**Motorized equatorial telescope mount with tripod**

**Who needs it**
- Amateur astronomers who drive to dark sites. They want a mount that finds and follows objects by itself, for viewing and first photographs.

**Business**
- 4,000 a year for five years.
- Works cost: €220 at most, tooling included.
- We turn, mill, cut gears and assemble. Outside suppliers offer forging, all kinds of casting, moulding, rubber, sheet, wire, extrusion, sintering, plating and electronics.

**Performance**
- Carries a 7 kg telescope in balance, its centre of mass up to 100 mm above the underside of its bar.
- Slews both axes at 3.4°/s; no pointing step above 0.5 arcsec.
- The polar axis turns 90° either side of its middle position with everything plugged in.
- Works at latitudes 15° to 60°; fine aim of 6° either way in azimuth without moving the tripod.
- Has a shelf for eyepieces and battery, 3 kg.

**Size and mass**
- Tripod top adjustable from 850 mm or lower to at least 1,100 mm.
- Tripod packs within 950 mm.
- Complete outfit without telescope: 16 kg at most.
- Stands loaded on a 5° slope.

**Environment and supply**
- −10 to 40 °C, night dew.
- 12 V, 24 W.

**Must fit**
- Telescope bar: 44 mm dovetail, 15° flanks.
- Existing tripods of this class: 60 mm spigot, M10 centre bolt.
- Polar finder, sold separately: M28 × 1 thread, 24 mm bore, view at least 12 mm wide.
- Power plug 5.5 × 2.1 mm, centre positive; six-pin guider plug; RS-232 computer lead.

---

**What the brief asks of the structure**

1. **Loads.** With 14.4 kg of mount, 7 kg of telescope and 3 kg on the shelf, the feet carry 24.4 × 9.81 = 239 N. The axes see little torque while the telescope is balanced, so the work lies in balance, fine steps and freedom from play.

**Carrying any telescope in balance**

2. **Telescope on one side, weights on the other.** A fork needs no weights, but its arms must suit one tube's width and swing. Buyers bring their own tubes, so I use a declination axis across the polar axis, with a saddle at one end and a weight shaft at the other.

3. **Weights.** The saddle's floor is 105 mm from the polar axis, so the telescope needs 7 × (0.105 + 0.100) = 1.44 kg m. Iron weights of 3.4 and 1.8 kg at the end of the shaft give 3.4 × 0.286 + 1.8 × 0.322 = 1.55 kg m. The 20 mm steel shaft adds 0.13. The surplus of 0.24 covers the saddle and its drive, which I estimate at 0.8 kg × 0.09 m = 0.07. A light telescope needs only one weight.

**Half an arcsecond from a cheap motor**

4. **Reduction.** A 1.8° stepper at 64 microsteps, straight on a 130-tooth worm drive, steps 1.8 × 3,600 / (64 × 130) = 0.78 arcsec. That misses the target. A 12-tooth pinion driving a 66-tooth gear adds 5.5 to 1. Polar axis: 715 to 1 and 0.14 arcsec. Declination, with 65 teeth: 357.5 to 1 and 0.28 arcsec. An idler spans the distance from motor to worm.

5. **Torque and speed.** I rate the axes at 3 and 2 N m, which is a 7 kg telescope 44 and 29 mm out of balance. The worm's lead angle is 3.2°. With greased friction of 0.1 its efficiency is about 0.34, and it locks itself, so no brake is needed. The motors then need 3 / (715 × 0.34) = 0.012 N m and 2 / (357.5 × 0.34) = 0.016 N m, against 0.2 N m of holding torque. At 3.4°/s they turn at 405 and 203 rpm.

6. **Worm wheels.** At a peak of 8 N m, with its clutch screwed hard down, the declination wheel carries 8 / 0.0163 = 490 N. On one module 0.5 tooth, over the 6 mm that the worm covers, that is about 490 / (6 × 0.5 × 0.42) = 390 MPa. This settles 7075-T6, which yields near 500 MPa. The teeth are throated to wrap the brass worm.

7. **Mesh.** Each worm runs in two bronze bushes in a die-cast carrier, the same part on both axes. The carrier is clamped flat on a brass shim, nominally 0.5 mm, chosen to set the backlash. Of its two dowels one stands in a hole and one in a slot, so any carrier fits any housing.

**Axes that turn slowly and must not rock**

8. **Plain journals.** Large ball bearings would suit, but the axes barely turn and the cost aim is tight. Greased journals of 42 and 62 mm carry the polar axis, and 24 and 42 mm the declination axis, with 0.06 mm of play in each before any coating. PTFE thrust washers, preloaded by a threaded ring, steady each axis.

9. **A view through the middle.** The polar spindle is bored 24 mm, with the finder's M28 × 1 seat at its rear. The declination spindle crosses this line and has a 14 mm hole.

10. **Clutches.** A lever presses a brass pad on the wheel's sleeve. A screw thrust of 600 N holds about 2 × 0.1 × 600 × 0.031 = 3.7 N m on the polar axis. It should slip before a stalled motor strips the teeth.

**Aiming at the pole**

11. **Latitude.** The polar housing's tongue turns between two cheeks on an M10 bolt. At 15° the moving mass of some 16 kg stands 104 mm ahead of the pivot: 16 N m, or about 490 N on a screw 33 mm below it. At 60° that lever is only 2 mm and the load can reverse, so two opposed M8 screws hold the tongue. The friction washers are phenolic laminate, which keeps its thickness under the bolt.

12. **Azimuth.** The base turns on the 60 mm spigot. Two M8 knobs pinch a steel peg in the hub and give 8° either way.

**A tripod that reaches 1.1 m and packs short**

13. **Riser.** With the base straight on the hub, weights at the end of the shaft would strike the leg beneath them at 15° of latitude, by about 22 mm. A 70 mm riser between the two moves them 70 × sin 26° = 31 mm away from the leg. That leaves 9 mm, and 6 mm over the head of the leg's stop screw. The azimuth peg runs through the riser into the hub, and its collar clamps the two together. The hub's die stays small.

14. **Sliding legs.** With 26° of splay, a one-piece leg for 1,100 mm would be 1,109 mm long, too long to pack. Each leg has one extrusion sliding between two others, in a moulded collar with a hand clamp.

15. **Spreader and tray.** Three arms meet on a star. The tray, screwed to all three, keeps them level. With it off, the star is pushed down and the legs close to about 3°.

**Cables and controls**

16. **Outside loops.** The spindle's bore belongs to the finder, and slip rings cost too much. One cable runs from the control box to the polar motor's cover, and a second from there to the declination motor. The box and the handset's cradle sit on one leg.

**How the pieces are made**

- *Hub, base, housings, saddle, carriers:* A380 die castings. Assuming €30,000 for a die, 20,000 pieces carry €1.50 each, far below milling from solid. They need draft, even walls and 0.5 mm of stock on machined faces.
- *Spindles, rings, worms, pins:* turned from bar or tube. Wheels and gears are turned, then hobbed.
- *Legs and riser:* 6063-T6 extrusion, cut and drilled; the riser's ends are turned.
- *Tripod fittings:* moulded glass-filled nylon. Covers and shells are ABS.
- *Tray, motor brackets and control-box bracket:* laser-cut steel.
- *Weights:* sand-cast iron.
- *Bought:* steppers, knobs, sockets, display and fasteners.

**Order of assembly**

1. Clamp the riser to the hub with the azimuth peg. Build the legs and hinge them to the hub; add arms, star and tray.
2. Fit worms and bushes into the carriers, and motors and gears on to their brackets.
3. Bolt the polar housing between the cheeks; fit the altitude screws.
4. Press the polar spindle into the declination housing, add the wheel and slide the spindle in; set and lock the ring.
5. Fit the first carrier on its shim, then the motor and cover.
6. Repeat for declination.
7. Set the head on the tripod; add shaft, weights and end stop.
8. Fit control box, cradle, handset and cables; run both axes.

For service, the motor leads end in keyed plugs, so the covers come right off.

**Check against the brief**

- *7 kg in balance:* met, 1.68 kg m against 1.44 + 0.07 = 1.51. Stiffness under a camera is to be tested.
- *Slew 3.4°/s:* to be tested, above all at −10 °C.
- *Step:* met as commanded, 0.14 and 0.28 arcsec against 0.5; how evenly the motors divide their steps is to be tested.
- *Polar axis 90° either way:* to be tested; I estimate that the cables allow about 100°.
- *Azimuth:* met, ±8° against ±6°.
- *Latitude:* met. The head tilts from 10° to 65°, and at 15° even weights at the end of the shaft clear the leg beneath them, by about 6 mm. Their hand screws stand 19 mm out of the rims and turn with the telescope, so the manual must have them set to face the way it looks, or they can still strike the leg. Latitude is set with the rear cover off and the weight shaft swung aside.
- *Shelf, 3 kg:* met, about 16 MPa in the tray and 10 MPa in an arm, the legs' pull included. The tray's DC01 yields at 140 MPa or more; the arm's nylon, when damp, has a strength near 100 MPa, which leaves room for creep.
- *Tripod top:* met, 800 to 1,300 mm against 850 to 1,100 mm, riser included.
- *Packed tripod:* met, about 901 mm over the azimuth peg, of 950 mm allowed.
- *Mass:* met, 14.4 kg of at most 16 kg, part of it estimated.
- *5° slope:* met. Tipping starts near 10°, with legs in and the head at 15° latitude.
- *Supply:* met, about 1.7 A × 12 V = 20 W of 24 W.
- *Interfaces:* met by the 60 mm spigot, M10 thread, M28 × 1 seat, 5.5 × 2.1 mm power jack, RJ12 guider port and RS-232 jack. Centre-positive wiring isn't shown yet, and the control board's drawing must fix it. The finder's view is 14 mm wide once the declination axis is turned to line up its hole. The saddle's fixed jaw is cut at 14°, so it touches a 15° flank near its lower edge.
- *Temperature and dew:* to be tested. Only overlapping rims and grease keep moisture out.
- *Cost:* not costed. All pieces, bought parts, assembly and tooling must be priced against the €220 before release. Die casting, plain journals, one motor type and one carrier for both axes serve it.

Trade-offs: there are no encoders or home switches, so moving an axis by hand means aligning on stars again. The power switch is the only stop. That leaves a hazard open: nothing in the model ends a slew before the cables pull tight, so the handset's program must limit the travel of both axes.

design.py (build123d, millimetres) builds the pieces and their assembly, and ends with product, the parts list, where each made piece names the folder of its shop programs. Its other words: bodies: what moves as one, the first standing still; joins: how the copies of a body hold; joints: a tree, each at 0 in the pose drawn; stops: copies that meet at the end of a range; loops: pins that close a linkage; couples: gears, screws, belts and cables; followers: pushed along until they touch; cables: drawn only; order: each copy with the way it comes from, and how far; show: about six seconds of the product at work; limbs: a latch, tab or flap that bends as part of its piece; carries: the load of its use; yearly: how many are made in a year; spec: the ratings, loads, sizes and flows of such a product; drives: what moves each axis; tools: tool points with their payload. Part 1 of 4:

FILE: design.py
"""Motorized German equatorial telescope mount with its aluminium tripod, motor control box and handset."""
import functools
import math

from build123d import *


CUT, KEEP = Mode.SUBTRACT, Mode.INTERSECT
X, Y, Z = Vector(1, 0, 0), Vector(0, 1, 0), Vector(0, 0, 1)


def sin(degrees):
    return math.sin(math.radians(degrees))


def cos(degrees):
    return math.cos(math.radians(degrees))


def tan(degrees):
    return math.tan(math.radians(degrees))


def polar(radius, degrees, centre=(0, 0)):
    return centre[0] + radius * cos(degrees), centre[1] + radius * sin(degrees)


def bearing(start, end):
    """The direction from one point of a sketch to another, in degrees."""
    return math.degrees(math.atan2(end[1] - start[1], end[0] - start[0]))


def rectangle(x0, y0, x1, y1, radius=0):
    return [(x0, y0, radius), (x1, y0, radius), (x1, y1, radius), (x0, y1, radius)]


def symmetric(half):
    """An outline from its right half, listed from the bottom up."""
    return half + [(-x, *rest) for x, *rest in reversed(half)]


def hexagon(across_flats):
    return [polar(across_flats / 2 / cos(30), 60 * k) for k in range(6)]


def hole(at, along, d, depth, **more):
    """A drilled hole, depth to the end of its full diameter; more: tap, tap_depth, pitch, ream, countersink."""
    return dict(at=tuple(Vector(at)), along=tuple(Vector(along)), d=d, depth=depth, **more)


# ---- The pose
LATITUDE, RA_POSE, DEC_POSE = 39, 9, 121
LEG_ANGLES = (0, 120, 240)
DRAFT, CORE_DRAFT, STOCK = 1, 2, 0.5  # die castings: outside, on cores, and left for machining

# ---- Legs: X outward, Y across, Z up the leg, from its hinge
SPLAY, LEG_LENGTH, FOOT_BALL, HINGE_RADIUS, HINGE_DROP = 26, 814, 6.5, 56, 27
HINGE_HEIGHT = FOOT_BALL + LEG_LENGTH * cos(SPLAY)
HUB_TOP = HINGE_HEIGHT + HINGE_DROP
TUBE_WALL, TUBE_FACE, INNER_FACE, LEG_SIDE, LUG_SIDE = 1.2, 16, 15, 36, 17
INNER_SECTION = symmetric([(5, -17.8, 12), (INNER_FACE, -13.8, 1.6), (INNER_FACE, 13.8, 1.6), (5, 17.8, 12)])
OUTER_SECTION = symmetric([(5, 18.05, 12), (TUBE_FACE, 13.65, 0.6), (TUBE_FACE, 32, 2.5), (5, LEG_SIDE, 20)])
OUTER_TOP, OUTER_END, INNER_TOP, INNER_END = -35, -681, -86, -749
LUG_SCREWS, LUG_RADIUS, LUG_THICK, LUG_PARTING, LUG_END = (-47, -69), 16, 15, 2.7, -80
COLLAR_TOP, COLLAR_END, COLLAR_SCREWS, CLAMP_AT, SCOOP_END, CLAMP_BOSS = -632, -684, (-640, -672), -654, -649, 56
LEG_PINCH = 0.2  # the inner section slides with 0.25 a side; the clamp bends each outer one in by so much, and they are drawn so
COLLAR_SEAT = LEG_SIDE - LEG_PINCH + 0.05
COLLAR_ROOM = symmetric([(5, -COLLAR_SEAT, 20), (16.2, 4.05 - COLLAR_SEAT, 2.5), (16.2, 32.55, 2.5), (5, 36.6, 20)])  # 0.9 more than the three sections, which the clamp takes up
COLLAR_WALL, PLATE_THICK, CLAMP_PAD, CLAMP_SCREW = 3.3, 1.5, 46.5, 25
NUT_FLATS, NUT_SLOT = 13, (38.1, 42.3)  # the clamp's nut is trapped behind the pad
PRESSURE_PLATE, PLATE_HOLE, TIP_SEAT = rectangle(-8, -14, 8, 14, 2), 7, 0.45  # the screw's chamfered tip seats in its hole
FOOT_BOLT, FOOT_NECK, STOP_SCREW = -730, -789, -128
LEG_IN, LEG_OUT = COLLAR_END - FOOT_BOLT - NUT_FLATS / 2, STOP_SCREW - 4 - SCOOP_END

# ---- Spreader and tray
BRACKET_PIN, BRACKET_THICK = (-32.5, -484), 3
BRACKET_SCREWS = [(y, BRACKET_PIN[1] + z) for y in (-25, 25) for z in (-14, 6)]
ARM_PIN = HINGE_RADIUS + BRACKET_PIN[0] * cos(SPLAY) - BRACKET_PIN[1] * sin(SPLAY)
ARM_PIN_DROP, ARM_SIDE, ARM_WALL, CENTRE_PIN, CENTRE_PIN_DROP, TRAY_SCREW, ARM_BOSS = 15, 16, 2.5, 40, 8, 148, 12
STAR_TIP, ARM_WEB = CENTRE_PIN + 14, CENTRE_PIN + CENTRE_PIN_DROP - ARM_WALL  # an arm's web lies on the star when open, past centre, and stands on it when folded
TRAY_LEVEL = HINGE_HEIGHT + BRACKET_PIN[0] * sin(SPLAY) + BRACKET_PIN[1] * cos(SPLAY) + ARM_PIN_DROP
TRAY_TIP, TRAY_SIDE, TRAY_RIM, TRAY_SHEET, TRAY_BEND, TRAY_GAP = 166, 98, 26, 1, 1, 1

# ---- Hub and base: from the middle of the hub's top
HUB_RADIUS, HUB_DEPTH, HUB_FLANGE, HUB_FLAT, HUB_CORNER, HUB_BOSS = 46, 50, 6, 35, 5.5, 42
SPIGOT, SPIGOT_DEPTH, PEG_AT, PEG, PEG_HEIGHT, PEG_PILOT, PEG_END, PEG_BOSS = 60, 6, 39, 10, 24, -10, -22, -23
SPIGOT_LEAD, SPIGOT_FIT = 0.8, SPIGOT - 0.1
RISER, RISER_BORE, RISER_INNER, RISER_OUTER, PEG_COLLAR, COLLAR_SUNK = 70, 54, 33.5, 42, 12, 4  # the riser lifts the base off the hub, so that the weights clear the leg; the base is drawn from the riser's top
PIVOT = (-16, 73)
CHEEK_RADIUS, CHEEK_IN, CHEEK_OUT, COVER_SEAT, COVER_RADIUS, FRONT_SLOPE, GAP_FLOOR = 30.5, 26.05, 33, 30.5, 28.5, 11, 27
COVER_RECESS = 2 * COVER_RADIUS + 1
REAR_SCREW_DROP, FRONT_SCREW_DROP = 33, 30
TAIL_NOSE, TAIL_NECK, NOSE_DROP = 6, 3, 2  # the T-screws' flat tips push on round noses, and so along their axes at every latitude
AZIMUTH_HEIGHT, AZIMUTH_SIDE, AZIMUTH_RANGE = 19, 20, 8
BLOCK_SCREWS, BLOCK_THICK, BLOCK_BOSS, BLOCK_THREAD = 29, 6, 13.5, 10
T_LENGTH, T_BAR_AT, BAR, BAR_LENGTH, BAR_BALL, BAR_UP = 61, 56, 4.5, 38, 4, 8.3
BLOCK_FRAME = Pos(PIVOT[0], 0, PIVOT[1]) * Rot(0, 90 - FRONT_SLOPE, 0) * Pos(FRONT_SCREW_DROP, 0, CHEEK_RADIUS)

# ---- Polar axis: X up the polar line, Z up the declination axis, from where they cross
PIVOT_BEHIND, PIVOT_BELOW, TONGUE_SIDE, TONGUE_RADIUS = 126, 70, 25, 24
WASHER_PILOT, WASHER_PILOT_HEIGHT = 16, 0.7  # the friction washers go into the fork on these
BARREL, RA_FRONT, RA_REAR, RA_WEB, RA_JOURNAL_END = 38, -65, -155, -128, -110
RA_JOURNAL, RA_SLEEVE, RA_RECESS, RA_SEAT, POLAR_BORE = 42, 62, 55, 39, 24
RA_SLEEVE_END, RA_SHOULDER, RA_CLUTCH, THUMBSCREW_AT, CLUTCH_WALL = -90, -42, -78, -140, 12
RA_THREAD, DEC_THREAD = (36, 1.5), (22, 1.5)  # of the spindles' retaining rings
FINDER_THREAD, FINDER_DEPTH = (28, 1), 10
LIP_BORE, LIP_RADIUS, LIP_GROOVE, LIP_END, WINDOW_FOOT, LIP_GAP = 29.25, 30.9, 30.5, -161, 17, 24  # the rear cover snaps on to this lip; its gap keys the cover and passes the T-screw's bar
CATCH_HALF, CATCH_SLIT, CATCH_ROOT = 5, 1.2, -172  # the cover's sprung catch, on the far side
KEEPER_AT, KEEPER_TOP = -139.4, 32.4  # a fixed screw in the setting circle's groove keeps it in
WASHER, PLAY, GRIP = 1, 0.04, 0.05  # thrust washers; a small journal's clearance; a press fit's interference
JOURNAL_PLAY, JOURNAL_OVER, RING_RECESS = 0.06, 1.7, 1.5  # the main journals, of which the coats take 0.02; they run on through the thrust washers into the rings

# ---- Declination axis
DEC_RADIUS, DEC_FOOT, DEC_SHOULDER, DEC_TOP, DEC_SPIGOT, DEC_CLUTCH, CAP_SEAT, CAP_BORE = 27, -45, 54, 64, 52, 42, 28, 36
DEC_JOURNAL, DEC_SLEEVE, DEC_SEAT, DEC_COUNTERBORE, DEC_SLEEVE_END, DEC_JOURNAL_TOP = 24, 42, 20, 47.5, 30, -31
DEC_GRIP, SPINDLE_SCREWS, SADDLE_HUB = 0.02, 5, 14.8  # a light press locates the spindle in the saddle, and two screws clamp it to the seat's floor and clock it
NECK_RADIUS, NECK_FOOT, SADDLE_SHOULDER, SADDLE_RIM, SADDLE_SEAT, SADDLE_TOP, SADDLE_RADIUS = 28.5, 64.5, 82, 101, 105, 125, 44.5
JAW_TURN, SAFETY_TURN, SADDLE_SCREWS, JAW_BOSS = -10, -29, 113, 47
KNOB_WALL = 28  # leaves a mouth of 45 mm, so that the bar is laid in from above
DOVETAIL, DOVETAIL_FLANK = 44, 14  # for the 44 mm Vixen dovetail bar; its 15 degree flank takes the cutter's 14
SPINDLE_END, COLLAR_FOOT, SHAFT, SHAFT_END = -88, -96, 20, -334
WEIGHT_RADIUS, WEIGHT_BORE, WEIGHT_TOP, WEIGHT_TURN = 60.5, 20.5, -98, 18
LARGE_WEIGHT, SMALL_WEIGHT = dict(height=48, screw=17, recess=9), dict(height=24, screw=9, recess=3)
WEIGHT_PIN = 32

# ---- Drives: Z along the worm toward its gear
WORM_MODULE, WORM_PITCH_D, RA_TEETH, DEC_TEETH, BACKLASH, WORM_BACKLASH = 0.5, 9, 130, 65, 0.05, 0.01
WHEEL_WIDTH, THROAT_WIDTH, THROAT = 8, 3.3, 0.25  # the teeth's face; the throat in its middle, of 5.6 radius round the worm's 5, and its depth
WORM_LEAD = math.pi * WORM_MODULE
LEAD_ANGLE = math.degrees(math.atan(WORM_MODULE / WORM_PITCH_D))
WORM_THREAD, WORM_SHOULDER, WORM_JOURNAL, WORM_TAIL, WORM_NOSE = 8, 16, 6, -42, 55
RA_WORM = (-47, (WORM_MODULE * RA_TEETH / cos(LEAD_ANGLE) + WORM_PITCH_D) / 2)
DEC_WORM = ((WORM_MODULE * DEC_TEETH / cos(LEAD_ANGLE) + WORM_PITCH_D) / 2, 77)
CARRIER_FOOT, CARRIER_BACK, CARRIER_END, CARRIER_LOW, CARRIER_HIGH, CARRIER_ROW, CARRIER_SCREWS, CARRIER_LEDGE = 7.5, 9, 30, -10, 17, 12, 13.5, 0.5
BRACKET_TAP = (-3.8, 13)
SHIM, BUSH_SEAT, BUSH_THREAD = 0.5, 10.5, 6  # the carrier is clamped flat on a shim, whose thickness sets the mesh; its bushes stand in one reamed bore
DOWEL, DOWEL_LENGTH, DOWEL_TIGHT, DOWEL_SLIP, CARRIER_DOWELS, CARRIER_DOWEL_SUNK = 3, 8, 2.98, 3.02, 19.5, 4
DOWEL_FREE, DOWEL_SLOT_DEPTH, DOWEL_SLOT_LEAD = 0.3, 4.5, 0.4  # one dowel places the carrier, and one in a slot, free so far either way, turns it
RA_PAD, DEC_PAD = RA_WORM[1] - CARRIER_FOOT - SHIM, DEC_WORM[0] - CARRIER_FOOT - SHIM
SPUR_MODULE, PINION_TEETH, PINION_SHIFT, GEAR_TEETH, RA_IDLER_TEETH, DEC_IDLER_TEETH, SPUR_WIDTH = 0.4, 12, 0.3, 66, 64, 86, 4
GEAR_HUB, PINION_START, PINION_GRUB, GEAR_GRUB, MESH_HEIGHT = 8.5, 2.5, 6.5, 8.5, 20.5  # the teeth begin MESH_HEIGHT over the motor's face
MOTOR_SIDE, MOTOR_LENGTH, MOTOR_PILOT, MOTOR_SHAFT, MOTOR_BOLTS, BRACKET_SHEET = 42, 28, 22, 5, 31, 2  # NEMA 17 face
RA_MOTOR, DEC_MOTOR, RA_MOTOR_FACE = (-26.5, 9), (69, 90), 65.5
RA_POSTS, RA_DOWEL_POSTS, POST_TOP, POST_DOWEL_SUNK = [(-37, -18), (-16, -18)], [(-43.5, 6), (-9.5, 6)], RA_MOTOR_FACE - BRACKET_SHEET, 6.2
MOTOR_SOCKET, MOTOR_SOCKET_HEIGHT, MOTOR_PLUG_TOP = (0, -14), 6, 8.5  # on the motor's back
COVER_WALL, RA_COVER_RIM, RA_COVER_FACE, HOOD_FACE, TAB_SCREW = 2, 39, 114, 59, (-19, 73.5)
COVER_RIBS, RIB_THICK, RIB_LEDGE, RIB_LAP, RIB_PLAY = 11, 1.5, 3, 3, 0.2  # two ribs in the RA cover sit on the motor's back edge, so that it can't rock on its screws
RA_BOX = rectangle(-52.5, -28.5, -0.5, 34, 5)
RA_HOOD = [(-65.5, 20, 4), (-54, 14, 4), (-8, 14, 3), (-8, 35, 10), (-36, 55, 18), (-64.5, 52, 13)]
RA_SOCKETS, SOCKET_TURN = [(-36.3, -13), (-16.7, -13)], 55
SOCKET_HOLE, SOCKET_EARS, SOCKET_PILOT, SOCKET_BOSS, SOCKET_TAGS = 15.3, 11, 1.9, 9, 15  # flanged DIN panel socket
DEC_BOX, DEC_COVER_FACE, GEAR_COVER_FACE = rectangle(DEC_MOTOR[0] - 24, DEC_MOTOR[1] - 24, DEC_MOTOR[0] + 24, DEC_MOTOR[1] + 24, 6), -37, 60
DEC_HOOD = [(4.5, 60.5, 14), (48, 60.5, 20), (93, 66, 6), (93, 114, 6), (46, 114, 8), (30, 96, 10), (4.5, 94, 11)]
DEC_EARS = [(98, 90), (69, 119)]

# ---- Control box and handset: X across, Y up the leg, Z out of the face
BOX_OUTLINE = symmetric([(46.5, -40, 4), (46.5, 13, 2), (59, 20, 3), (44.5, 40, 3)])
BOX_SEAM, BOX_FACE, BOX_BOARD, BOARD_THICK, BOARD_HOLE, BOX_AT = 3, 30, 11.9, 1.6, 3.5, (-55, 94, -344)
BOX_SCREWS = [(x, y) for x in (-36.5, 36.5) for y in (-30, 17)]
BOX_BOARD_OUTLINE = rectangle(-43, -36.5, 43, 22, 2)
BOX_PORTS = dict(handset=(-21, -26), guider=(-1, -26), power=(16, -26), lamp=(28, -26))
MOTOR_HEADER, SWITCH_HEADER = (0, 16), (27, 7)
BOX_LEG_ROW = 25  # the bracket's screws, from the leg's middle
BOX_SOCKET_LEVEL, BOX_MOUNTS, BOX_LEG_SCREWS, BOX_BRACKET_SHEET = 16.5, [(-20, 0), (20, 0)], (BOX_AT[2] + 8, BOX_AT[2] - 8), 2.5
SWITCH_SIZE = (13.6, 8.8)
SWITCH_FRAME = Pos(51.75, 30, BOX_SEAM + SWITCH_SIZE[1] / 2) * Rot(0, 0, bearing((59, 20), (44.5, 40))) * Rot(90, 0, 0)
HANDSET_OUTLINE = symmetric([(32, -196, 6), (35, -62, 160), (48, 2, 22), (26, 29, 40)])
HANDSET_BACK, HANDSET_SEAM, HANDSET_FACE, HANDSET_BOARD, DISPLAY_AT = 32, 14, 26, 17, -4.5
HANDSET_SCREWS = [(x, y) for x in (-18, 18) for y in (-165, 16.5)]
WINDOW = rectangle(-33.5, -23, 33.5, 8, 2)
OVAL_KEYS = [(x, -36 + (x == 0)) for x in (-21, 0, 21)] + [(x, y - (x == 0)) for y in (-84, -99.5, -115, -130.5) for x in (-18, 0, 18)]
ARROW_PAD = -60
ARROW_KEYS = [(0, ARROW_PAD + 9), (-14, ARROW_PAD), (14, ARROW_PAD), (0, ARROW_PAD - 9)]
CRADLE_TOP, CRADLE_END, CRADLE_PLATES, CRADLE_WINDOW = -51.5, -89, -38.5, 4.05


# ---- Features
def segments(corners):
    """The lines and arcs round an outline of corners (x, y) or (x, y, radius): (start, end, radius), positive where it turns left."""
    bends = []
    for before, corner, after in zip([corners[-1], *corners], corners, [*corners[1:], corners[0]]):
        here, radius = Vector(corner[:2]), corner[2] if len(corner) > 2 else 0
        come, go = (here - Vector(before[:2])).normalized(), (Vector(after[:2]) - here).normalized()
        turn = math.atan2(come.cross(go).Z, come.dot(go))
        reach = radius * math.tan(abs(turn) / 2)
        bends.append((here - come * reach, here + go * reach, math.copysign(radius, turn)))
    lines = [(bend[1], following[0], 0) for bend, following in zip(bends, [*bends[1:], bends[0]])]
    return [((a.X, a.Y), (b.X, b.Y), r) for pair in zip(bends, lines) for a, b, r in pair if (a - b).length > 1e-6]


def inset(corners, distance):
    """An anticlockwise outline moved inward."""
    moved = []
    for before, corner, after in zip([corners[-1], *corners], corners, [*corners[1:], corners[0]]):
        here, radius = Vector(corner[:2]), corner[2] if len(corner) > 2 else 0
        come, go = (here - Vector(before[:2])).normalized(), (Vector(after[:2]) - here).normalized()
        place = here + Z.cross(come + go) * (distance / (1 + come.dot(go)))
        moved.append((place.X, place.Y, radius and max(radius - distance * math.copysign(1, come.cross(go).Z), 0.3)))
    return moved


def arc_middle(start, end, radius):
    chord = math.dist(start, end)
    rise = abs(radius) - math.sqrt(max(radius**2 - chord**2 / 4, 0))
    return polar(math.copysign(rise, radius), bearing(start, end) - 90, ((start[0] + end[0]) / 2, (start[1] + end[1]) / 2))


def sketch(corners, plane=Plane.XY):
    edges = [Edge.make_three_point_arc(a, arc_middle(a, b, r), b) if r else Edge.make_line(a, b) for a, b, r in segments(corners)]
    return Face(Wire(edges)).moved(plane.location)


def prism(corners, start, end, draft=0, plane=Plane.XY, mode=Mode.ADD):
    """Extrudes an outline from one level of the plane to another, narrowing by the draft."""
    if draft:
        loft([sketch(corners, plane.offset(start)), sketch(inset(corners, abs(end - start) * tan(draft)), plane.offset(end))], ruled=True, mode=mode)
    else:
        extrude(sketch(corners, plane.offset(start)), end - start, dir=plane.z_dir, mode=mode)


def turned(profile, plane=Plane.XY, mode=Mode.ADD):
    """Revolves a profile of (radius, height) about the plane's normal."""
    revolve(sketch(profile, Plane(plane.origin, plane.x_dir, -plane.y_dir)), Axis(plane.origin, plane.z_dir), mode=mode)


def post(at, d, start, end, draft=0, plane=Plane.XY, mode=Mode.ADD):
    """A round boss or hole from one level of the plane to another, narrowing by the draft."""
    turned([(0, start), (d / 2, start), (d / 2 - abs(end - start) * tan(draft), end), (0, end)], plane.shift_origin(plane.from_local_coords(at)), mode)


def drill(holes):
    """Holes with the drill's point; threads at their major diameter."""
    for h in holes:
        radius, mouth = h["d"] / 2, h.get("countersink", 0) / 2
        wide, deep = h.get("tap", h.get("ream", h["d"])) / 2, h.get("tap_depth", h["depth"])
        entry = [(mouth, -1), (mouth, 0), (wide, mouth - wide)] if mouth else [(wide, -1)]
        step = [(wide, deep), (radius, deep)] if deep < h["depth"] else [(wide, h["depth"])] * (wide > radius)
        turned([(0, -1), *entry, *step, (radius, h["depth"]), (0, h["depth"] + radius / tan(59))], Plane(h["at"], z_dir=h["along"]), CUT)


def level_edges(part, level, axis=Axis.Z):
    return part.edges().filter_by_position(axis, level - 1e-3, level + 1e-3)


def block(corners, start, end, edge, draft=DRAFT):
    """A drafted body whose far edge is rounded."""
    with BuildPart() as part:
        prism(corners, start, end, draft)
        fillet(level_edges(part, end), edge)
    return part.part


def one_piece(profile, holes=()):
    """A turned piece with its cross holes."""
    with BuildPart() as part:
        turned(profile)
        drill(holes)
    return part.part


def blank(corners, thickness, holes=()):
    """A flat piece with round holes (x, y, d)."""
    with BuildPart() as part:
        prism(corners, 0, thickness)
        for x, y, d in holes:
            post((x, y), d, -1, thickness + 1, mode=CUT)
    return part.part


def flange(start, end, thickness, radius, height, angle=90):
    """Bends a flange up from the edge start to end of an anticlockwise sheet that lies on Z = 0."""
    along = Vector(end) - Vector(start)
    outside = radius + thickness
    knee, inner_knee = outside * tan(angle / 2), radius * tan(angle / 2)
    tip = polar(height / sin(angle), angle, (knee, 0))
    section = [(0, 0), (knee, 0, outside), tip, polar(thickness, angle + 90, tip), (inner_knee, thickness, radius), (0, thickness)]
    prism(section, 0, -along.length, plane=Plane(start, along.cross(Z), -along))


def teeth(module, count, shift=0, plane=Plane.XY, turn=0, helix=0, backlash=BACKLASH):
    """An involute gear of 20 degrees pressure angle, with a tooth on the plane's X."""
    pitch = module * count / 2 / cos(helix)
    base, tip, root = pitch * cos(20), pitch + module * (1 + shift), pitch - module * (1.25 - shift)
    involute = lambda r: math.degrees(math.tan(a := math.acos(base / r)) - a)
    half = lambda r: math.degrees((module * (math.pi / 2 + 2 * shift * tan(20)) - backlash) / 2 / pitch) + involute(pitch) - involute(max(r, base))
    foot = max(root, base)
    flank = (foot, (2 * foot + tip) / 3, tip)
    edges = []
    for k in range(count):
        middle = turn + 360 * k / count
        rising, falling = ([polar(r, middle + side * half(r)) for r in (root, *flank)] for side in (-1, 1))
        edges += [Edge.make_three_point_arc(*rising[1:]), Edge.make_line(rising[-1], falling[-1]), Edge.make_three_point_arc(*falling[:0:-1])]
        edges += [Edge.make_line(*side[:2]) for side in (rising, falling) if root < foot]
        edges.append(Edge.make_line(falling[0], polar(root, middle + 360 / count - half(root))))
    return Face(Wire(edges)).moved(plane.location)


# ---- Tripod
def outer_leg_holes(side, box=False):
    """side: 1 for the section at the clamp, -1 for the one that is screwed to the collar."""
    holes = [hole((0, LEG_SIDE, z), -Y, 4.5, 3) for z in LUG_SCREWS]
    holes += [hole((-side * TUBE_FACE, y, z), side * X, 2.7, 3) for y, z in BRACKET_SCREWS if y > 0]
    holes += [hole((0, LEG_SIDE, z), -Y, 3.3, 3) for z in COLLAR_SCREWS if side < 0]
    return holes + [hole((-TUBE_FACE, BOX_LEG_ROW, z), X, 2.7, 3) for z in BOX_LEG_SCREWS if box]


INNER_LEG_HOLES = [hole((INNER_FACE, 0, FOOT_BOLT), -X, 8.4, 2 * INNER_FACE + 1), hole((INNER_FACE, 0, STOP_SCREW), -X, 3.3, 3)]


def leg_section(section, start, end, holes):
    with BuildPart() as part:
        prism(section, start, end)
        prism(inset(section, TUBE_WALL), start, end, mode=CUT)
        drill(holes)
    return part.part


def make_collar_leg():
    return leg_section(OUTER_SECTION, OUTER_END, OUTER_TOP, outer_leg_holes(-1))


def make_clamp_leg():
    return leg_section(OUTER_SECTION, OUTER_END, OUTER_TOP, outer_leg_holes(1))


def make_box_leg():
    return leg_section(OUTER_SECTION, OUTER_END, OUTER_TOP, outer_leg_holes(1, box=True))


def make_inner_leg():
    return leg_section(INNER_SECTION, INNER_END, INNER_TOP, INNER_LEG_HOLES)


def make_leg_lug():
    """X across, Y up the leg, Z away from the hub's lug."""
    ear = [(-LUG_RADIUS, OUTER_TOP, 1), (LUG_RADIUS, OUTER_TOP, 1), (LUG_RADIUS, LUG_RADIUS, LUG_RADIUS), (-LUG_RADIUS, LUG_RADIUS, LUG_RADIUS)]
    with BuildPart() as plug:
        prism(rectangle(-14.6, LUG_END, 14.6, OUTER_TOP + 2, 2), LUG_PARTING, 18, DRAFT)
        prism(symmetric([(16, LUG_PARTING), (16, 13.3), (4.7, 17.6)]), -OUTER_TOP - 2, -LUG_END, plane=Plane.XZ, mode=KEEP)
    with BuildPart() as part:
        prism(ear, LUG_PARTING, LUG_THICK, DRAFT)
        fillet(level_edges(part, LUG_THICK), 0.7)
        prism(ear, LUG_PARTING, 0, DRAFT)
        prism([(-12, OUTER_TOP + 0.3, 1), (12, OUTER_TOP + 0.3, 1), (12, OUTER_TOP + 14, 12), (-12, OUTER_TOP + 14, 12)], LUG_THICK - 1, 18.6, 5)
        add(plug.part)
        # pockets and bosses
        prism(inset(ear, 3), 0, LUG_THICK - 3, DRAFT, mode=CUT)
        prism(rectangle(-11.6, LUG_END + 3, 11.6, OUTER_TOP - 1, 1), LUG_PARTING, 11.5, DRAFT, mode=CUT)
        prism(rectangle(-6, LUG_END + 3.5, 6, OUTER_TOP - 1.5, 1), 10, 14, DRAFT, mode=CUT)
        prism([(-9, OUTER_TOP + 3.2, 1), (9, OUTER_TOP + 3.2, 1), (9, OUTER_TOP + 11, 6), (-9, OUTER_TOP + 11, 6)], LUG_THICK - 4, 15.8, 3, mode=CUT)
        post((0, 0), 15, LUG_THICK - 2, 0, DRAFT, Plane.XY.rotated((0, 0, 90)))
        prism(rectangle(-1.2, OUTER_TOP + 13, 1.2, LUG_RADIUS - 2), LUG_THICK - 2, 0.5, DRAFT)
        for y in LUG_SCREWS:
            post((0, y), 9.5, 15, 4, DRAFT)
            post((0, y), 3.6, 3, 18, 0.7, mode=CUT)
        post((0, 0), 8.6, 0, LUG_THICK, 0.7, mode=CUT)
    return part.part


def make_leg_collar():
    outside = inset(COLLAR_ROOM, -COLLAR_WALL)
    side = Plane.ZX  # X up the leg, Y outward, Z across
    with BuildPart() as part:
        prism(outside, COLLAR_TOP, COLLAR_END, DRAFT / 2)
        # the scoop that takes the stop screw
        loft([sketch(rectangle(12, -17.5 + k, reach, 17.5 - k, 2), Plane.XY.offset(z)) for z, reach, k in ((COLLAR_TOP, 24, 0), (SCOOP_END - 1, 23.7, 0.3), (SCOOP_END - 4, 21, 0.4), (SCOOP_END - 16, 18.5, 0.6))], ruled=True)
        prism(symmetric([(13.5, 33), (10, CLAMP_PAD, 2.5)]), COLLAR_TOP, COLLAR_END, DRAFT / 2)
        post((CLAMP_AT, 0), 16, CLAMP_PAD - 1, CLAMP_BOSS, 2, side)
        loft([sketch(rectangle(CLAMP_AT - reach, -wide, CLAMP_AT + reach, wide), side.offset(y)) for y, reach, wide in ((CLAMP_PAD - 1, 18, 1.3), (CLAMP_BOSS - 3, 6.5, 1))], ruled=True)
        loft([sketch(rectangle(CLAMP_AT - wide, -reach, CLAMP_AT + wide, reach), side.offset(y)) for y, reach, wide in ((CLAMP_PAD - 1, 8.8, 1.3), (CLAMP_BOSS - 3, 6.5, 1))], ruled=True)
        prism(COLLAR_ROOM, OUTER_END, COLLAR_TOP + 1, -DRAFT / 2, mode=CUT)
        prism(inset(INNER_SECTION, -0.3), OUTER_END + 0.1, COLLAR_END - 1, -DRAFT, mode=CUT)
        prism(rectangle(10, -14, 20.5, 14, 1), SCOOP_END, COLLAR_TOP + 1, -DRAFT / 2, mode=CUT)
        prism(rectangle(-8.3, 30, 8.3, NUT_SLOT[0]), CLAMP_AT - 14, COLLAR_TOP + 1, -DRAFT / 2, mode=CUT)
        prism(rectangle(-NUT_FLATS / 2, NUT_SLOT[0] - 1, NUT_FLATS / 2, NUT_SLOT[1]), CLAMP_AT - NUT_FLATS / 2 / cos(30), COLLAR_TOP + 1, -DRAFT / 2, mode=CUT)
        prism(rectangle(-7.8, 40, 7.8, CLAMP_PAD - 3.2, 1), COLLAR_END, CLAMP_AT - 10.3, DRAFT / 2, mode=CUT)  # cored from below
        prism(rectangle(-13, SCOOP_END + 0.5, 13, SCOOP_END + 3.5, 1), 19, 25, -DRAFT, Plane.YZ, CUT)
        post((CLAMP_AT, 0), 8.7, CLAMP_BOSS, LEG_SIDE, DRAFT / 2, side, CUT)
        for z in COLLAR_SCREWS:
            post((z, 0), 4.5, -41, -35, plane=side, mode=CUT)
    return part.part


def make_pressure_plate():
    return blank(PRESSURE_PLATE, PLATE_THICK, [(0, 0, PLATE_HOLE)])


def make_foot():
    plug_top = FOOT_BOLT + 10
    with BuildPart() as part:
        prism(INNER_SECTION, INNER_END, FOOT_NECK, 4.5)
        turned([(0, FOOT_NECK + 1), (8, FOOT_NECK + 1), (FOOT_BALL, -LEG_LENGTH + 2), (FOOT_BALL, -LEG_LENGTH - FOOT_BALL, FOOT_BALL), (0, -LEG_LENGTH - FOOT_BALL)])
        prism(inset(INNER_SECTION, TUBE_WALL + 0.05), INNER_END, plug_top, DRAFT / 2)
        prism(inset(INNER_SECTION, 3.7), plug_top, INNER_END - 8, DRAFT / 2, mode=CUT)  # hollow
        prism(inset(INNER_SECTION, 4.1), INNER_END - 8, FOOT_NECK + 3, 3.5, mode=CUT)
        turned([(0, FOOT_NECK + 4), (4.8, FOOT_NECK + 4), (3.5, -LEG_LENGTH - 3, 3), (0, -LEG_LENGTH - 3)], mode=CUT)
        post((0, FOOT_BOLT), 8.4, -16, 16, plane=Plane.YZ, mode=CUT)
    return part.part


def make_leg_cap():
    """Closes the top of the inner section."""
    with BuildPart() as part:
        prism(inset(INNER_SECTION, 0.2), 0, 2, DRAFT)
        prism(inset(INNER_SECTION, TUBE_WALL - 0.15), 0, -3)
        prism(inset(INNER_SECTION, TUBE_WALL - 0.15), -3, -10, 2)
        prism(inset(INNER_SECTION, TUBE_WALL + 1.8), -10, 0, DRAFT, mode=CUT)
    return part.part


def make_spreader_bracket():
    """X across, Y down the leg from the pin, Z off the leg's inner face."""
    pin = -BRACKET_PIN[0] - TUBE_FACE
    with BuildPart() as part:
        prism(rectangle(-31, -12, 31, 20, 4), 0, BRACKET_THICK, DRAFT)
        for side in (-1, 1):
            with BuildPart(mode=Mode.PRIVATE) as ear:
                prism([(-5.8, 2), (16, 2), (5.5, pin + 5.5, 6), (-5.3, pin + 5.5, 5)], side * 8, side * 14, plane=Plane.YZ)
                prism(rectangle(side * 11.2 - 1.8, -9, side * 11.2 + 1.8, 20), 2, pin + 6, DRAFT, mode=KEEP)
            add(ear.part)
        post((0, pin), 4.2, -15, 15, plane=Plane.YZ, mode=CUT)
        for x, z in BRACKET_SCREWS:
            post((x, BRACKET_PIN[1] - z), 3.8, 0, BRACKET_THICK, mode=CUT)
    return part.part


def make_spreader_arm():
    """X out from the tripod's middle, Z = 0 under the tray."""
    start, end = CENTRE_PIN - 9, ARM_PIN + 6.4
    with BuildPart() as part:
        prism([(start, 0), (start + 0.4, -15, 3), (ARM_PIN - 14, -15, 6), (ARM_PIN - 6, -21, 6), (end - 0.4, -21, 5.5), (end, 0)], -ARM_SIDE, ARM_SIDE, plane=Plane.XZ)
        prism(rectangle(0, -ARM_SIDE, end + 5, ARM_SIDE), 0, -22, DRAFT / 2, mode=KEEP)
        prism(rectangle(0, ARM_WALL - ARM_SIDE, end + 5, ARM_SIDE - ARM_WALL), -ARM_WALL, -22, -DRAFT / 2, mode=CUT)
        prism(rectangle(0, ARM_WALL - ARM_SIDE, ARM_WEB, ARM_SIDE - ARM_WALL), 0, -ARM_WALL, mode=CUT)  # room to fold
        prism(rectangle(174, -12, 177, 12, 1), 0, 2.5, 3)
        for x in (70, 110, 190):  # ribs
            prism(rectangle(x - 0.9, -14.5, x + 0.9, 14.5), -2, -11, DRAFT)
        post((TRAY_SCREW, 0), 11, -2, -ARM_BOSS, DRAFT)
        post((TRAY_SCREW, 0), 5.6, -ARM_BOSS, 0, -DRAFT / 2, mode=CUT)
        for pin in ((CENTRE_PIN, -CENTRE_PIN_DROP), (ARM_PIN, -ARM_PIN_DROP)):
            post(pin, 4.2, -17, 17, plane=Plane.XZ, mode=CUT)
    return part.part


CENTRE_HOLES = [hole((Rot(0, 0, a) * Pos(CENTRE_PIN, 13, -CENTRE_PIN_DROP)).position, (sin(a), -cos(a), 0), 4.2, 27) for a in LEG_ANGLES]


def spreader_centre_moulding():
    """The star that the three arms meet on."""
    star = [(*polar(y, a + 90, polar(x, a)), r) for a in LEG_ANGLES for x, y, r in ((STAR_TIP, -13.2, 3), (STAR_TIP, 13.2, 3), (13.2 * tan(30), 13.2, 14))]
    with BuildPart() as part:
        prism(star, -15, -ARM_WALL, DRAFT)
        prism(inset(star, 2.8), -15, -ARM_WALL - 2.2, DRAFT, mode=CUT)
    return part.part


def make_spreader_centre():
    with BuildPart() as part:
        add(spreader_centre_moulding())
        drill(CENTRE_HOLES)
    return part.part


TRAY_HALF_TIP = (TRAY_SIDE - TRAY_TIP * cos(60)) / sin(60)
TRAY_FLOOR = [p[:2] for p in inset([polar(math.hypot(TRAY_TIP, TRAY_HALF_TIP), a + side * bearing((0, 0), (TRAY_TIP, TRAY_HALF_TIP))) for a in LEG_ANGLES for side in (-1, 1)], TRAY_SHEET + TRAY_BEND)]
TRAY_EDGES = [(polar(TRAY_GAP, bearing(a, b), a), polar(TRAY_GAP, bearing(b, a), b)) for a, b in zip(TRAY_FLOOR, [*TRAY_FLOOR[1:], TRAY_FLOOR[0]])]
TRAY_HOLES = [(*polar(TRAY_SCREW, a), 6.4) for a in LEG_ANGLES]


def make_tray():
    with BuildPart() as part:
        add(blank([p for edge in TRAY_EDGES for p in edge], TRAY_SHEET, TRAY_HOLES))
        for start, end in TRAY_EDGES:
            flange(start, end, TRAY_SHEET, TRAY_BEND, TRAY_RIM)
    return part.part


HUB_LUG_END = HINGE_RADIUS + 26.5
HUB_HOLES = [hole((Rot(0, 0, a) * Pos(HINGE_RADIUS, LUG_SIDE, -HINGE_DROP)).position, (sin(a), -cos(a), 0), 8.2, 2 * LUG_SIDE + 1) for a in LEG_ANGLES]
HUB_HOLES += [hole((PEG_AT, 0, 0), -Z, PEG, -PEG_PILOT), hole((PEG_AT, 0, 0), -Z, 6.8, 5 - PEG_BOSS, tap=8, tap_depth=3 - PEG_BOSS)]
HUB_RELIEF = [(HUB_FLAT, LUG_SIDE, HUB_CORNER), (HUB_LUG_END + 10, LUG_SIDE), (HUB_LUG_END + 10, 42), (HUB_FLAT, 42)]


def hub_reliefs(mode=Mode.ADD):
    """The room of the leg lugs on both sides of each lug, as cast."""
    for a in LEG_ANGLES:
        for side in (-1, 1):
            outline = [(x + STOCK, side * (y + STOCK), *r) for x, y, *r in HUB_RELIEF][::side]
            prism(outline, -HUB_DEPTH, -HUB_FLANGE - STOCK, DRAFT, Plane.XY.rotated((0, 0, a)), mode)


def hub_casting():
    with BuildPart() as lug:
        prism([(30, -HUB_DEPTH), (HUB_LUG_END + 0.5, -HUB_DEPTH), (HUB_LUG_END - 0.4, -0.5, 25), (30, -0.5)], -20, 20, plane=Plane.XZ)
        prism(rectangle(20, -LUG_SIDE - 2.1, 100, LUG_SIDE + 2.1), -HUB_DEPTH, 0, DRAFT, mode=KEEP)
    with BuildPart() as pocket:
        prism([(HUB_FLAT, -HUB_DEPTH), (HUB_LUG_END - 4, -HUB_DEPTH), (HUB_LUG_END - 5.5, -4.5, 21), (HUB_FLAT + 1.3, -4.5, 2)], -20, 20, plane=Plane.XZ)
        prism(rectangle(20, -14, 100, 14), -HUB_DEPTH, 0, 1.5, mode=KEEP)
    with BuildPart() as hollow:
        turned([(0, -HUB_BOSS), (10.5, -HUB_BOSS), (11.4, -SPIGOT_DEPTH - 4, 1.5), (33.5, -SPIGOT_DEPTH - 4, 1.5), (34, -4, 1.5), (41, -4, 1.5), (42.3, -HUB_DEPTH), (0, -HUB_DEPTH)])
        prism([polar(2 * (HUB_FLAT - 3), a + 60) for a in LEG_ANGLES], -HUB_DEPTH, 0, 1.5, mode=KEEP)
    with BuildPart() as part:
        post((0, 0), 2 * HUB_RADIUS + 1.6, -HUB_DEPTH, STOCK, DRAFT)
        with PolarLocations(0, 3):
            add(lug.part)
        with PolarLocations(0, 3):
            add(pocket.part, mode=CUT)
        add(hollow.part, mode=CUT)
        hub_reliefs(CUT)
        post((PEG_AT, 0), 15.4, -3, PEG_BOSS, CORE_DRAFT)
        for a in LEG_ANGLES:
            prism(rectangle(9, -2.2, HUB_FLAT - 2, 2.2), -9, -36, CORE_DRAFT, Plane.XY.rotated((0, 0, a)))
        post((0, 0), SPIGOT - 2 * STOCK, STOCK, STOCK - SPIGOT_DEPTH, 3, mode=CUT)
        post((0, 0), 13.2, -HUB_BOSS, 0, 1.6, mode=CUT)
        post((PEG_AT, 0), PEG - 0.5, STOCK, PEG_PILOT + 1, 2.5, mode=CUT)
        post((PEG_AT, 0), 6.4, PEG_PILOT + 1, PEG_BOSS, 2.5, mode=CUT)
    return part.part


def make_hub():
    with BuildPart() as part:
        add(hub_casting())
        post((0, 0), 2 * HUB_RADIUS + 4, 0, 1, mode=CUT)
        turned([(0, -SPIGOT_DEPTH), (SPIGOT / 2, -SPIGOT_DEPTH), (SPIGOT / 2, -SPIGOT_LEAD), (SPIGOT / 2 + SPIGOT_LEAD, 0), (0, 0)], mode=CUT)
        for a in LEG_ANGLES:
            for side in (-1, 1):
                prism([(x, side * y, *r) for x, y, *r in HUB_RELIEF], -HUB_DEPTH - 1, -HUB_FLANGE, plane=Plane.XY.rotated((0, 0, a)), mode=CUT)
        drill(HUB_HOLES)
    return part.part


PEG_RADIUS, PEG_NECK, PEG_TOP = (PEG - PLAY) / 2, PEG_PILOT - 2, RISER + PEG_HEIGHT  # riser and hub take the knobs' push, and the collar clamps the one to the other
PEG_PROFILE = [(0, PEG_END), (3.3, PEG_END), (4, PEG_END + 0.7), (4, PEG_NECK), (3.1, PEG_NECK), (3.1, PEG_PILOT), (4, PEG_PILOT), (PEG_RADIUS, PEG_PILOT + 1), (PEG_RADIUS, RISER - COLLAR_SUNK), (PEG_COLLAR / 2, RISER - COLLAR_SUNK),
               (PEG_COLLAR / 2, RISER - 0.5), (PEG_RADIUS, RISER - 0.5), (PEG_RADIUS, PEG_TOP - 0.5), (PEG / 2 - 0.5, PEG_TOP), (0, PEG_TOP)]
PEG_SLOT = (1.5, 1.5)


def screwdriver_slot(top, reach, size):
    prism(rectangle(-reach, -size[0] / 2, reach, size[0] / 2), top, top - size[1], mode=CUT)


def make_azimuth_peg():
    with BuildPart() as part:
        turned(PEG_PROFILE)
        screwdriver_slot(PEG_TOP, PEG, PEG_SLOT)
    return part.part


RISER_HOLES = [hole((PEG_AT, 0, RISER), -Z, PEG, RISER + 1)]


def make_riser():
    """From the hub's top: an extruded tube within a tube, its ends turned to a spigot below and a socket above."""
    bore, tip, floor = RISER_BORE / 2, STOCK - SPIGOT_DEPTH, RISER - SPIGOT_DEPTH
    with BuildPart() as part:
        turned([(bore, tip), (SPIGOT_FIT / 2 - SPIGOT_LEAD, tip), (SPIGOT_FIT / 2, tip + SPIGOT_LEAD), (SPIGOT_FIT / 2, 0), (RISER_INNER, 0), (RISER_INNER, RISER),
                (SPIGOT / 2 + SPIGOT_LEAD, RISER), (SPIGOT / 2, RISER - SPIGOT_LEAD), (SPIGOT / 2, floor), (bore, floor)])
        for a in range(60, 360, 60):  # ribs
            prism(rectangle(RISER_INNER - 0.5, -1.75, RISER_OUTER + 0.5, 1.75), 0, RISER, plane=Plane.XY.rotated((0, 0, a)))
        post((PEG_AT, 0), 16, 0, RISER)
        turned(rectangle(RISER_OUTER, 0, HUB_RADIUS, RISER))
        post((PEG_AT, 0), PEG_COLLAR + 0.4, RISER + 1, RISER - COLLAR_SUNK, mode=CUT)
        drill(RISER_HOLES)
    return part.part


# ---- Base and altitude screws
FRONT_TOP = (PIVOT[0] + CHEEK_RADIUS * tan(45 - FRONT_SLOPE / 2), PIVOT[1] + CHEEK_RADIUS)
REAR_TOP = (PIVOT[0] - CHEEK_RADIUS * tan(45 - DRAFT / 2), FRONT_TOP[1])
BASE_REAR, BASE_FRONT, AZIMUTH_END, AZIMUTH_TOP = REAR_TOP[0] - (FRONT_TOP[1] + STOCK) * tan(DRAFT), FRONT_TOP[0] + (FRONT_TOP[1] - GAP_FLOOR) * tan(FRONT_SLOPE), 51, 30
GAP_REAR, GAP_FRONT, REAR_WALL_TOP, REAR_RIB = -40, 29.5, 48, 1.8
PEG_ROOM = PEG_AT * sin(AZIMUTH_RANGE) + PEG_RADIUS
BASE_HOLES = [hole((BASE_REAR - REAR_RIB + 0.6, 0, PIVOT[1] - REAR_SCREW_DROP), X, 6.8, 15, tap=8, tap_depth=13), hole((0, 0, 0), Z, 8.5, 31, tap=10, tap_depth=30)]
BASE_HOLES += [hole((PEG_AT, side * (AZIMUTH_SIDE - 0.3), AZIMUTH_HEIGHT), -side * Y, 6.8, 14, tap=8, tap_depth=12) for side in (-1, 1)]
BASE_HOLES += [hole((BLOCK_FRAME * Pos(0, side * BLOCK_SCREWS)).position, (-cos(FRONT_SLOPE), 0, -sin(FRONT_SLOPE)), 3.3, 14, tap=4, tap_depth=11.5) for side in (-1, 1)]
BASE_HOLES += [hole((PIVOT[0], -COVER_SEAT, PIVOT[1]), Y, 9.8, 2 * COVER_SEAT + 2, ream=10.1, countersink=11.2)]


def base_casting():
    with BuildPart() as cheeks:
        prism([(BASE_REAR, -STOCK), (BASE_FRONT + 0.5, -STOCK), (BASE_FRONT, GAP_FLOOR), (*FRONT_TOP, CHEEK_RADIUS), (*REAR_TOP, CHEEK_RADIUS)], -35, 35, plane=Plane.XZ)
        prism(rectangle(-60, -CHEEK_OUT, 40, CHEEK_OUT), -STOCK, 110, DRAFT, mode=KEEP)
        fillet([e for e in cheeks.edges() if abs(e.center().Y) > 30 and e.center().Z > 0], 1)
    with BuildPart() as part:
        turned([(0, -STOCK), (HUB_RADIUS, -STOCK), (HUB_RADIUS - 0.4, 10, 8), (31, 26), (0, 26)])
        add(cheeks.part)
        prism(rectangle(BASE_REAR - REAR_RIB, -8.5, GAP_REAR, 8.5, 1.5), -STOCK, REAR_WALL_TOP, DRAFT)  # lengthens the rear screw's thread
        add(block(rectangle(20, -AZIMUTH_SIDE, AZIMUTH_END, AZIMUTH_SIDE, 4), -STOCK, AZIMUTH_TOP, 2.5))
        post((0, 0), SPIGOT + 1.2, -STOCK, STOCK - SPIGOT_DEPTH, 2)
        with BuildPart(mode=Mode.PRIVATE) as gap:
            prism([(GAP_REAR + 0.5, GAP_FLOOR, 2), (GAP_FRONT, GAP_FLOOR, 2), (GAP_FRONT + 1, AZIMUTH_TOP + 1), (40, AZIMUTH_TOP + 1), (40, 110), (-60, 110), (-60, REAR_WALL_TOP), (GAP_REAR, REAR_WALL_TOP, 2)], -30, 30, plane=Plane.XZ)
            prism(rectangle(-70, 0.2 - CHEEK_IN, 50, CHEEK_IN - 0.2), 110, GAP_FLOOR - 1, DRAFT, mode=KEEP)
        add(gap.part, mode=CUT)
        prism(symmetric([(CHEEK_IN - 0.5, FRONT_TOP[1] - 4.5), (CHEEK_IN + 1.1, FRONT_TOP[1] + 0.5)]), -60, 40, plane=Plane.YZ, mode=CUT)  # the fork's lead-in
        # underside
        turned([(10, -SPIGOT_DEPTH), (27, -SPIGOT_DEPTH), (26, GAP_FLOOR - 4, 1.5), (10, GAP_FLOOR - 4, 1.5), (9.2, 0), (0, 0), (0, -SPIGOT_DEPTH)], mode=CUT)
        with BuildPart(mode=Mode.PRIVATE) as groove:
            turned([(20, -1), (42, -1), (41.6, 9, 2), (31, 20.5), (20, 20.5)])
            prism(rectangle(BASE_REAR + 3.5, 3.5 - CHEEK_OUT, BASE_FRONT - 3, CHEEK_OUT - 3.5, 2), -1, GAP_FLOOR - 3.5, CORE_DRAFT)
            post((0, 0), SPIGOT + 3.5, GAP_FLOOR, -2, CORE_DRAFT, mode=CUT)
        add(groove.part, mode=CUT)
        prism(rectangle(PEG_AT - 7, -PEG_ROOM - 0.85, PEG_AT + 7.5, PEG_ROOM + 0.85, 2), -STOCK, PEG_HEIGHT + 1.5, CORE_DRAFT, mode=CUT)
        post((0, 0), 8, 0, GAP_FLOOR - 3, CORE_DRAFT, mode=CUT)
    return part.part


GAP_CUT = GAP_FLOOR + 21.5  # the cheeks are milled down to here, where the friction washers end


def make_base():
    with BuildPart() as part:
        add(base_casting())
        tip = STOCK - SPIGOT_DEPTH
        turned([(SPIGOT_FIT / 2, 0), (70, 0), (70, tip), (SPIGOT_FIT / 2 - SPIGOT_LEAD, tip), (SPIGOT_FIT / 2, tip + SPIGOT_LEAD)], mode=CUT)
        prism(rectangle(-60, -CHEEK_IN, 40, CHEEK_IN), GAP_CUT, 110, mode=CUT)
        for side in (-1, 1):
            post(PIVOT, COVER_RECESS, side * COVER_SEAT, side * 40, plane=Plane.XZ, mode=CUT)
        drill(BASE_HOLES)
    return part.part


BLOCK_HOLES = [hole((0, 0, BLOCK_THREAD), -Z, 6.8, BLOCK_THREAD + 4, tap=8, tap_depth=BLOCK_THREAD + 3)]


def screw_block_casting():
    with BuildPart() as part:
        prism(rectangle(-9, -CHEEK_OUT, 9, CHEEK_OUT, 3), 0, BLOCK_THICK, 2)
        prism(rectangle(-8.5, -9, 8.5, 9, 3), BLOCK_THICK, BLOCK_BOSS, 3)
        loft([sketch(rectangle(-wide, -reach, wide, reach), Plane.XY.offset(z)) for z, wide, reach in ((BLOCK_THICK, 3.2, 24), (BLOCK_BOSS - 0.5, 2.8, 8))], ruled=True)  # gussets
        post((0, 0), 6.2, 0, BLOCK_THREAD, 3, mode=CUT)
        post((0, 0), 11, BLOCK_BOSS, BLOCK_THREAD, 3, mode=CUT)  # takes the T-screw's head at low latitudes
        for side in (-1, 1):
            post((0, side * BLOCK_SCREWS), 5.2, 0, BLOCK_THICK, 3, mode=CUT)
    return part.part


def make_screw_block():
    with BuildPart() as part:
        add(screw_block_casting())
        drill(BLOCK_HOLES)
    return part.part


T_SCREW_PROFILE = [(0, 0), (3.2, 0), (4, 0.8), (4, 52), (5, 53), (5, T_LENGTH - 0.6), (4.4, T_LENGTH), (0, T_LENGTH)]
T_SCREW_THREAD, T_SCREW_HOLES = 50, [hole((5, 0, T_BAR_AT), -X, BAR + 0.1, 11)]
BALL_CUT = math.sqrt(BAR_BALL**2 - (BAR / 2) ** 2)


def make_t_screw():
    return one_piece(T_SCREW_PROFILE, T_SCREW_HOLES)


BAR_SEAT = 3.024  # s6 in the ball's reamed hole
BAR_TIP = [(BAR / 2, BAR_LENGTH - BALL_CUT), (BAR_SEAT / 2, BAR_LENGTH - BALL_CUT), (BAR_SEAT / 2, BAR_LENGTH + 0.2), (1.2, BAR_LENGTH + 0.5), (0, BAR_LENGTH + 0.5)]


def make_tommy_bar():
    """From the middle of its ball; the other ball is pressed on."""
    with BuildPart() as part:
        Sphere(BAR_BALL)
        turned([(0, 0), (BAR / 2, 0), *BAR_TIP])
        post((0, 0), 10, -BALL_CUT, -5, mode=CUT)
    return part.part


def make_bar_ball():
    with BuildPart() as part:
        Sphere(BAR_BALL)
        for side in (-1, 1):
            post((0, 0), 10, side * BALL_CUT, side * 5, mode=CUT)
        post((0, 0), 3, -5, 5, mode=CUT)
    return part.part


WASHERS = dict(friction=(WASHER_PILOT + 0.2, 46), large=(RA_SLEEVE + 0.3, 67.5), medium=(RA_JOURNAL + 0.3, 47.2), small=(24.3, 31))  # bore and outside


def ring(bore, outside, thickness):
    return one_piece([(bore / 2, 0), (outside / 2, 0), (outside / 2, thickness), (bore / 2, thickness)])


def make_friction_washer():
    return ring(*WASHERS["friction"], WASHER)


def make_large_thrust_washer():
    return ring(*WASHERS["large"], WASHER)

def make_medium_thrust_washer():
    return ring(*WASHERS["medium"], WASHER)


def make_small_thrust_washer():
    return ring(*WASHERS["small"], WASHER)


PIVOT_COVER_PROFILE = [(COVER_RADIUS - 2.6, 0), (COVER_RADIUS, 0), (COVER_RADIUS - 0.2, 4.5, 1.5), (16, 14.5), (15, 14.5), (14.8, 14.2), (0, 14.2), (0, 12.7), (15, 12.7, 1), (COVER_RADIUS - 2.7, 3.8, 1)]


def make_pivot_cover():
    return one_piece(PIVOT_COVER_PROFILE)


def make_latitude_scale():
    """The far cover, with a tick every five degrees of latitude."""
    with BuildPart() as part:
        turned(PIVOT_COVER_PROFILE)
        for latitude in range(0, 91, 5):
            reach = 7 if latitude % 10 == 0 else 4
            slope = Plane(Rot(0, 0, latitude) * Pos(COVER_RADIUS - 0.2, 0, 4.5) * Rot(0, bearing((16, 4.5), (COVER_RADIUS - 0.2, 14.5)), 0))
            loft([sketch(rectangle(-1.2 - reach - k, -0.2 - k / 4, -1.2 + k, 0.2 + k / 4), slope.offset(z)) for z, k in ((-0.3, 0), (0.1, 0.5))], ruled=True, mode=CUT)
    return part.part


# ---- Right ascension
POLAR = Plane.YZ  # profiles about the polar axis
TONGUE_AT = (-PIVOT_BEHIND, -PIVOT_BELOW)
COVER_LIP = [(0, LIP_END), (LIP_RADIUS - 0.6, LIP_END), (LIP_RADIUS, LIP_END + 1.7), (LIP_RADIUS, RA_REAR - 3.6), (LIP_GROOVE, RA_REAR - 2.5), (LIP_GROOVE, RA_REAR - 0.2)]
RA_BARREL = [*COVER_LIP, (32.3, RA_REAR), (33.5, -134, 10), (37, -126, 10), (BARREL, -86), (BARREL, RA_FRONT + STOCK), (0, RA_FRONT + STOCK)]
FLANK, FLANK_REAR, FLANK_FRONT, FLANK_DROP = 35.7, -122, -72, 20.5  # the flat on each side of the barrel
TONGUE_NECK = [(-149, -26), (-151, -PIVOT_BELOW - TONGUE_RADIUS - 0.6, TONGUE_RADIUS), (-101.4, -PIVOT_BELOW - TONGUE_RADIUS - 0.6, TONGUE_RADIUS), (-99, -42, 9), (-88, -35), (-88, -26)]
RA_HOUSING_HOLES = [hole((RA_CLUTCH, 0, RA_SLEEVE / 2 + CLUTCH_WALL), -Z, 6.8, CLUTCH_WALL + 2, tap=8, tap_depth=10.5), hole((THUMBSCREW_AT, 0, 33.2), -Z, 3.3, 8, tap=4, tap_depth=7.5)]
RA_HOUSING_HOLES += [hole((TONGUE_AT[0], -TONGUE_SIDE - WASHER_PILOT_HEIGHT, TONGUE_AT[1]), Y, 9.8, 2 * TONGUE_SIDE + 3, ream=10.1, countersink=11.2)]
RA_HOUSING_HOLES += [hole((KEEPER_AT, KEEPER_TOP + 0.8, 0), -Y, 2.5, 8.5, tap=3, tap_depth=7.5, countersink=8.3)]


def neck_room():
    """Cored from behind."""
    with BuildPart() as room:
        prism(rectangle(-21.5, -47.5, 21.5, -24, 2), -170, -102.5, 1.5, POLAR)
        prism(rectangle(-19.6, -37.2, 19.6, -24, 2), -103, -95.5, 3, POLAR)
        turned([(0, -171), (33.2, -171), (34.6, -95), (0, -95)], POLAR, CUT)
    return room.part


def ra_housing_casting():
    level = Plane(Pos(TONGUE_AT[0], 0, TONGUE_AT[1]) * Rot(0, LATITUDE, 0) * Plane.XZ.location)  # upright as the mount stands
    noses = [(0, -REAR_SCREW_DROP - NOSE_DROP), polar(FRONT_SCREW_DROP + NOSE_DROP, FRONT_SLOPE - 90)]
    front = lambda drop: polar(drop, FRONT_SLOPE - 90, polar(TAIL_NECK, FRONT_SLOPE))
    tail = [(-12, -12), (-TAIL_NECK, -24), (-TAIL_NECK, noses[0][1]), front(FRONT_SCREW_DROP + NOSE_DROP), front(24), (16, -12)]
    with BuildPart() as part:
        turned(RA_BARREL, POLAR)
        for side in (-1, 1):
            prism(rectangle(FLANK_REAR, -FLANK_DROP, FLANK_FRONT, 0, 3), side * 29, side * FLANK, 15, Plane.XZ)
            prism(rectangle(FLANK_REAR + 2, -15, FLANK_FRONT - 2, 15), side * FLANK, side * 40, -45, Plane.XZ, CUT)
            prism(TONGUE_NECK, 0, side * (TONGUE_SIDE - 1), DRAFT, Plane.XZ)
            post(TONGUE_AT, 2 * TONGUE_RADIUS - 1, side * (TONGUE_SIDE - 1), side * (TONGUE_SIDE + STOCK), 5, Plane.XZ)
            # tail and pockets
            prism(tail, 0, side * 4.5, 1.5, level)
            for nose in noses:
                post(nose, 2 * TAIL_NOSE, 0, side * 4.5, 1.5, level)
            with BuildPart(mode=Mode.PRIVATE) as pocket:
                prism([(-146, -89.8, 19.8), (-106, -89.8, 19.8), (-105, -50, 5), (-146, -50, 5)], side * (TONGUE_SIDE + 1), side * 2, CORE_DRAFT, Plane.XZ)
                post(TONGUE_AT, 20, 0, side * (TONGUE_SIDE + 2), CORE_DRAFT, Plane.XZ, CUT)
            add(pocket.part, mode=CUT)
            post(TONGUE_AT, WASHER_PILOT + 2 * STOCK, side * TONGUE_SIDE, side * (TONGUE_SIDE + WASHER_PILOT_HEIGHT), 5, Plane.XZ)
            post(TONGUE_AT, 9.2, side * (TONGUE_SIDE + 1), 0, CORE_DRAFT, Plane.XZ, CUT)
        # the pointers of the setting circle and of the latitude scale
        prism([(-0.8, 31), (0.8, 31), (0.1, 33.1), (-0.1, 33.1)], RA_REAR, RA_REAR + 5, plane=POLAR)
        prism(rectangle(TONGUE_AT[0] - 0.8, TONGUE_AT[1] + CHEEK_RADIUS + 1, TONGUE_AT[0] + 0.8, -27), 2 - TONGUE_SIDE, -TONGUE_SIDE + 0.2, 15, Plane.XZ)
        add(neck_room(), mode=CUT)
        clutch = Plane.XY.shift_origin((RA_CLUTCH, 0, 0))
        turned([(0, 32), (8.3, 32), (7.7, RA_SLEEVE / 2 + CLUTCH_WALL - 0.3), (0, RA_SLEEVE / 2 + CLUTCH_WALL)], clutch)
        post((0, 0), 6.4, 45, 28, 2.5, clutch, CUT)
        # the rooms of sleeve, journal and ring
        sleeve, journal, recess = RA_SLEEVE / 2 - 0.3, RA_JOURNAL / 2 - 0.3, RA_RECESS / 2 - 0.3
        turned([(0, RA_FRONT + 1), (sleeve, RA_FRONT + 1), (sleeve - 1.2, RA_WEB + 4.5, 1), (25.2, RA_WEB + 4.5, 1), (24.6, RA_JOURNAL_END), (journal + 1.1, RA_JOURNAL_END), (journal, RA_JOURNAL_END - 1.5),
                (journal - 0.6, RA_WEB - STOCK), (recess - 0.8, RA_WEB - STOCK), (recess, RA_REAR - STOCK), (LIP_BORE - 0.5, RA_REAR - STOCK), (LIP_BORE - 0.2, LIP_END - 1), (0, LIP_END - 1)], POLAR, CUT)
    return part.part


def make_ra_housing():
    with BuildPart() as part:
        add(ra_housing_casting())
        turned([(0, RA_FRONT + 2), (42, RA_FRONT + 2), (42, RA_FRONT), (RA_SLEEVE / 2 + 0.5, RA_FRONT), (RA_SLEEVE / 2, RA_FRONT - 0.5), (RA_SLEEVE / 2, RA_SLEEVE_END - 2), (RA_JOURNAL / 2, RA_SLEEVE_END - 2),
                (RA_JOURNAL / 2, RA_WEB), (RA_RECESS / 2, RA_WEB), (RA_RECESS / 2, RA_REAR), (LIP_BORE, RA_REAR), (LIP_BORE, LIP_END - 1), (0, LIP_END - 1)], POLAR, CUT)
        prism(rectangle(-40, WINDOW_FOOT, 40, 40), RA_REAR, LIP_END - 1, plane=POLAR, mode=CUT)
        prism(rectangle(-LIP_GAP / 2, -40, LIP_GAP / 2, 0), RA_REAR, LIP_END - 1, plane=POLAR, mode=CUT)
        for side in (-1, 1):
            turned(rectangle(WASHER_PILOT / 2, side * TONGUE_SIDE, TONGUE_RADIUS + 1, side * (TONGUE_SIDE + 1)), Plane.XZ.shift_origin((TONGUE_AT[0], 0, TONGUE_AT[1])), CUT)
        drill(RA_HOUSING_HOLES)
    return part.part
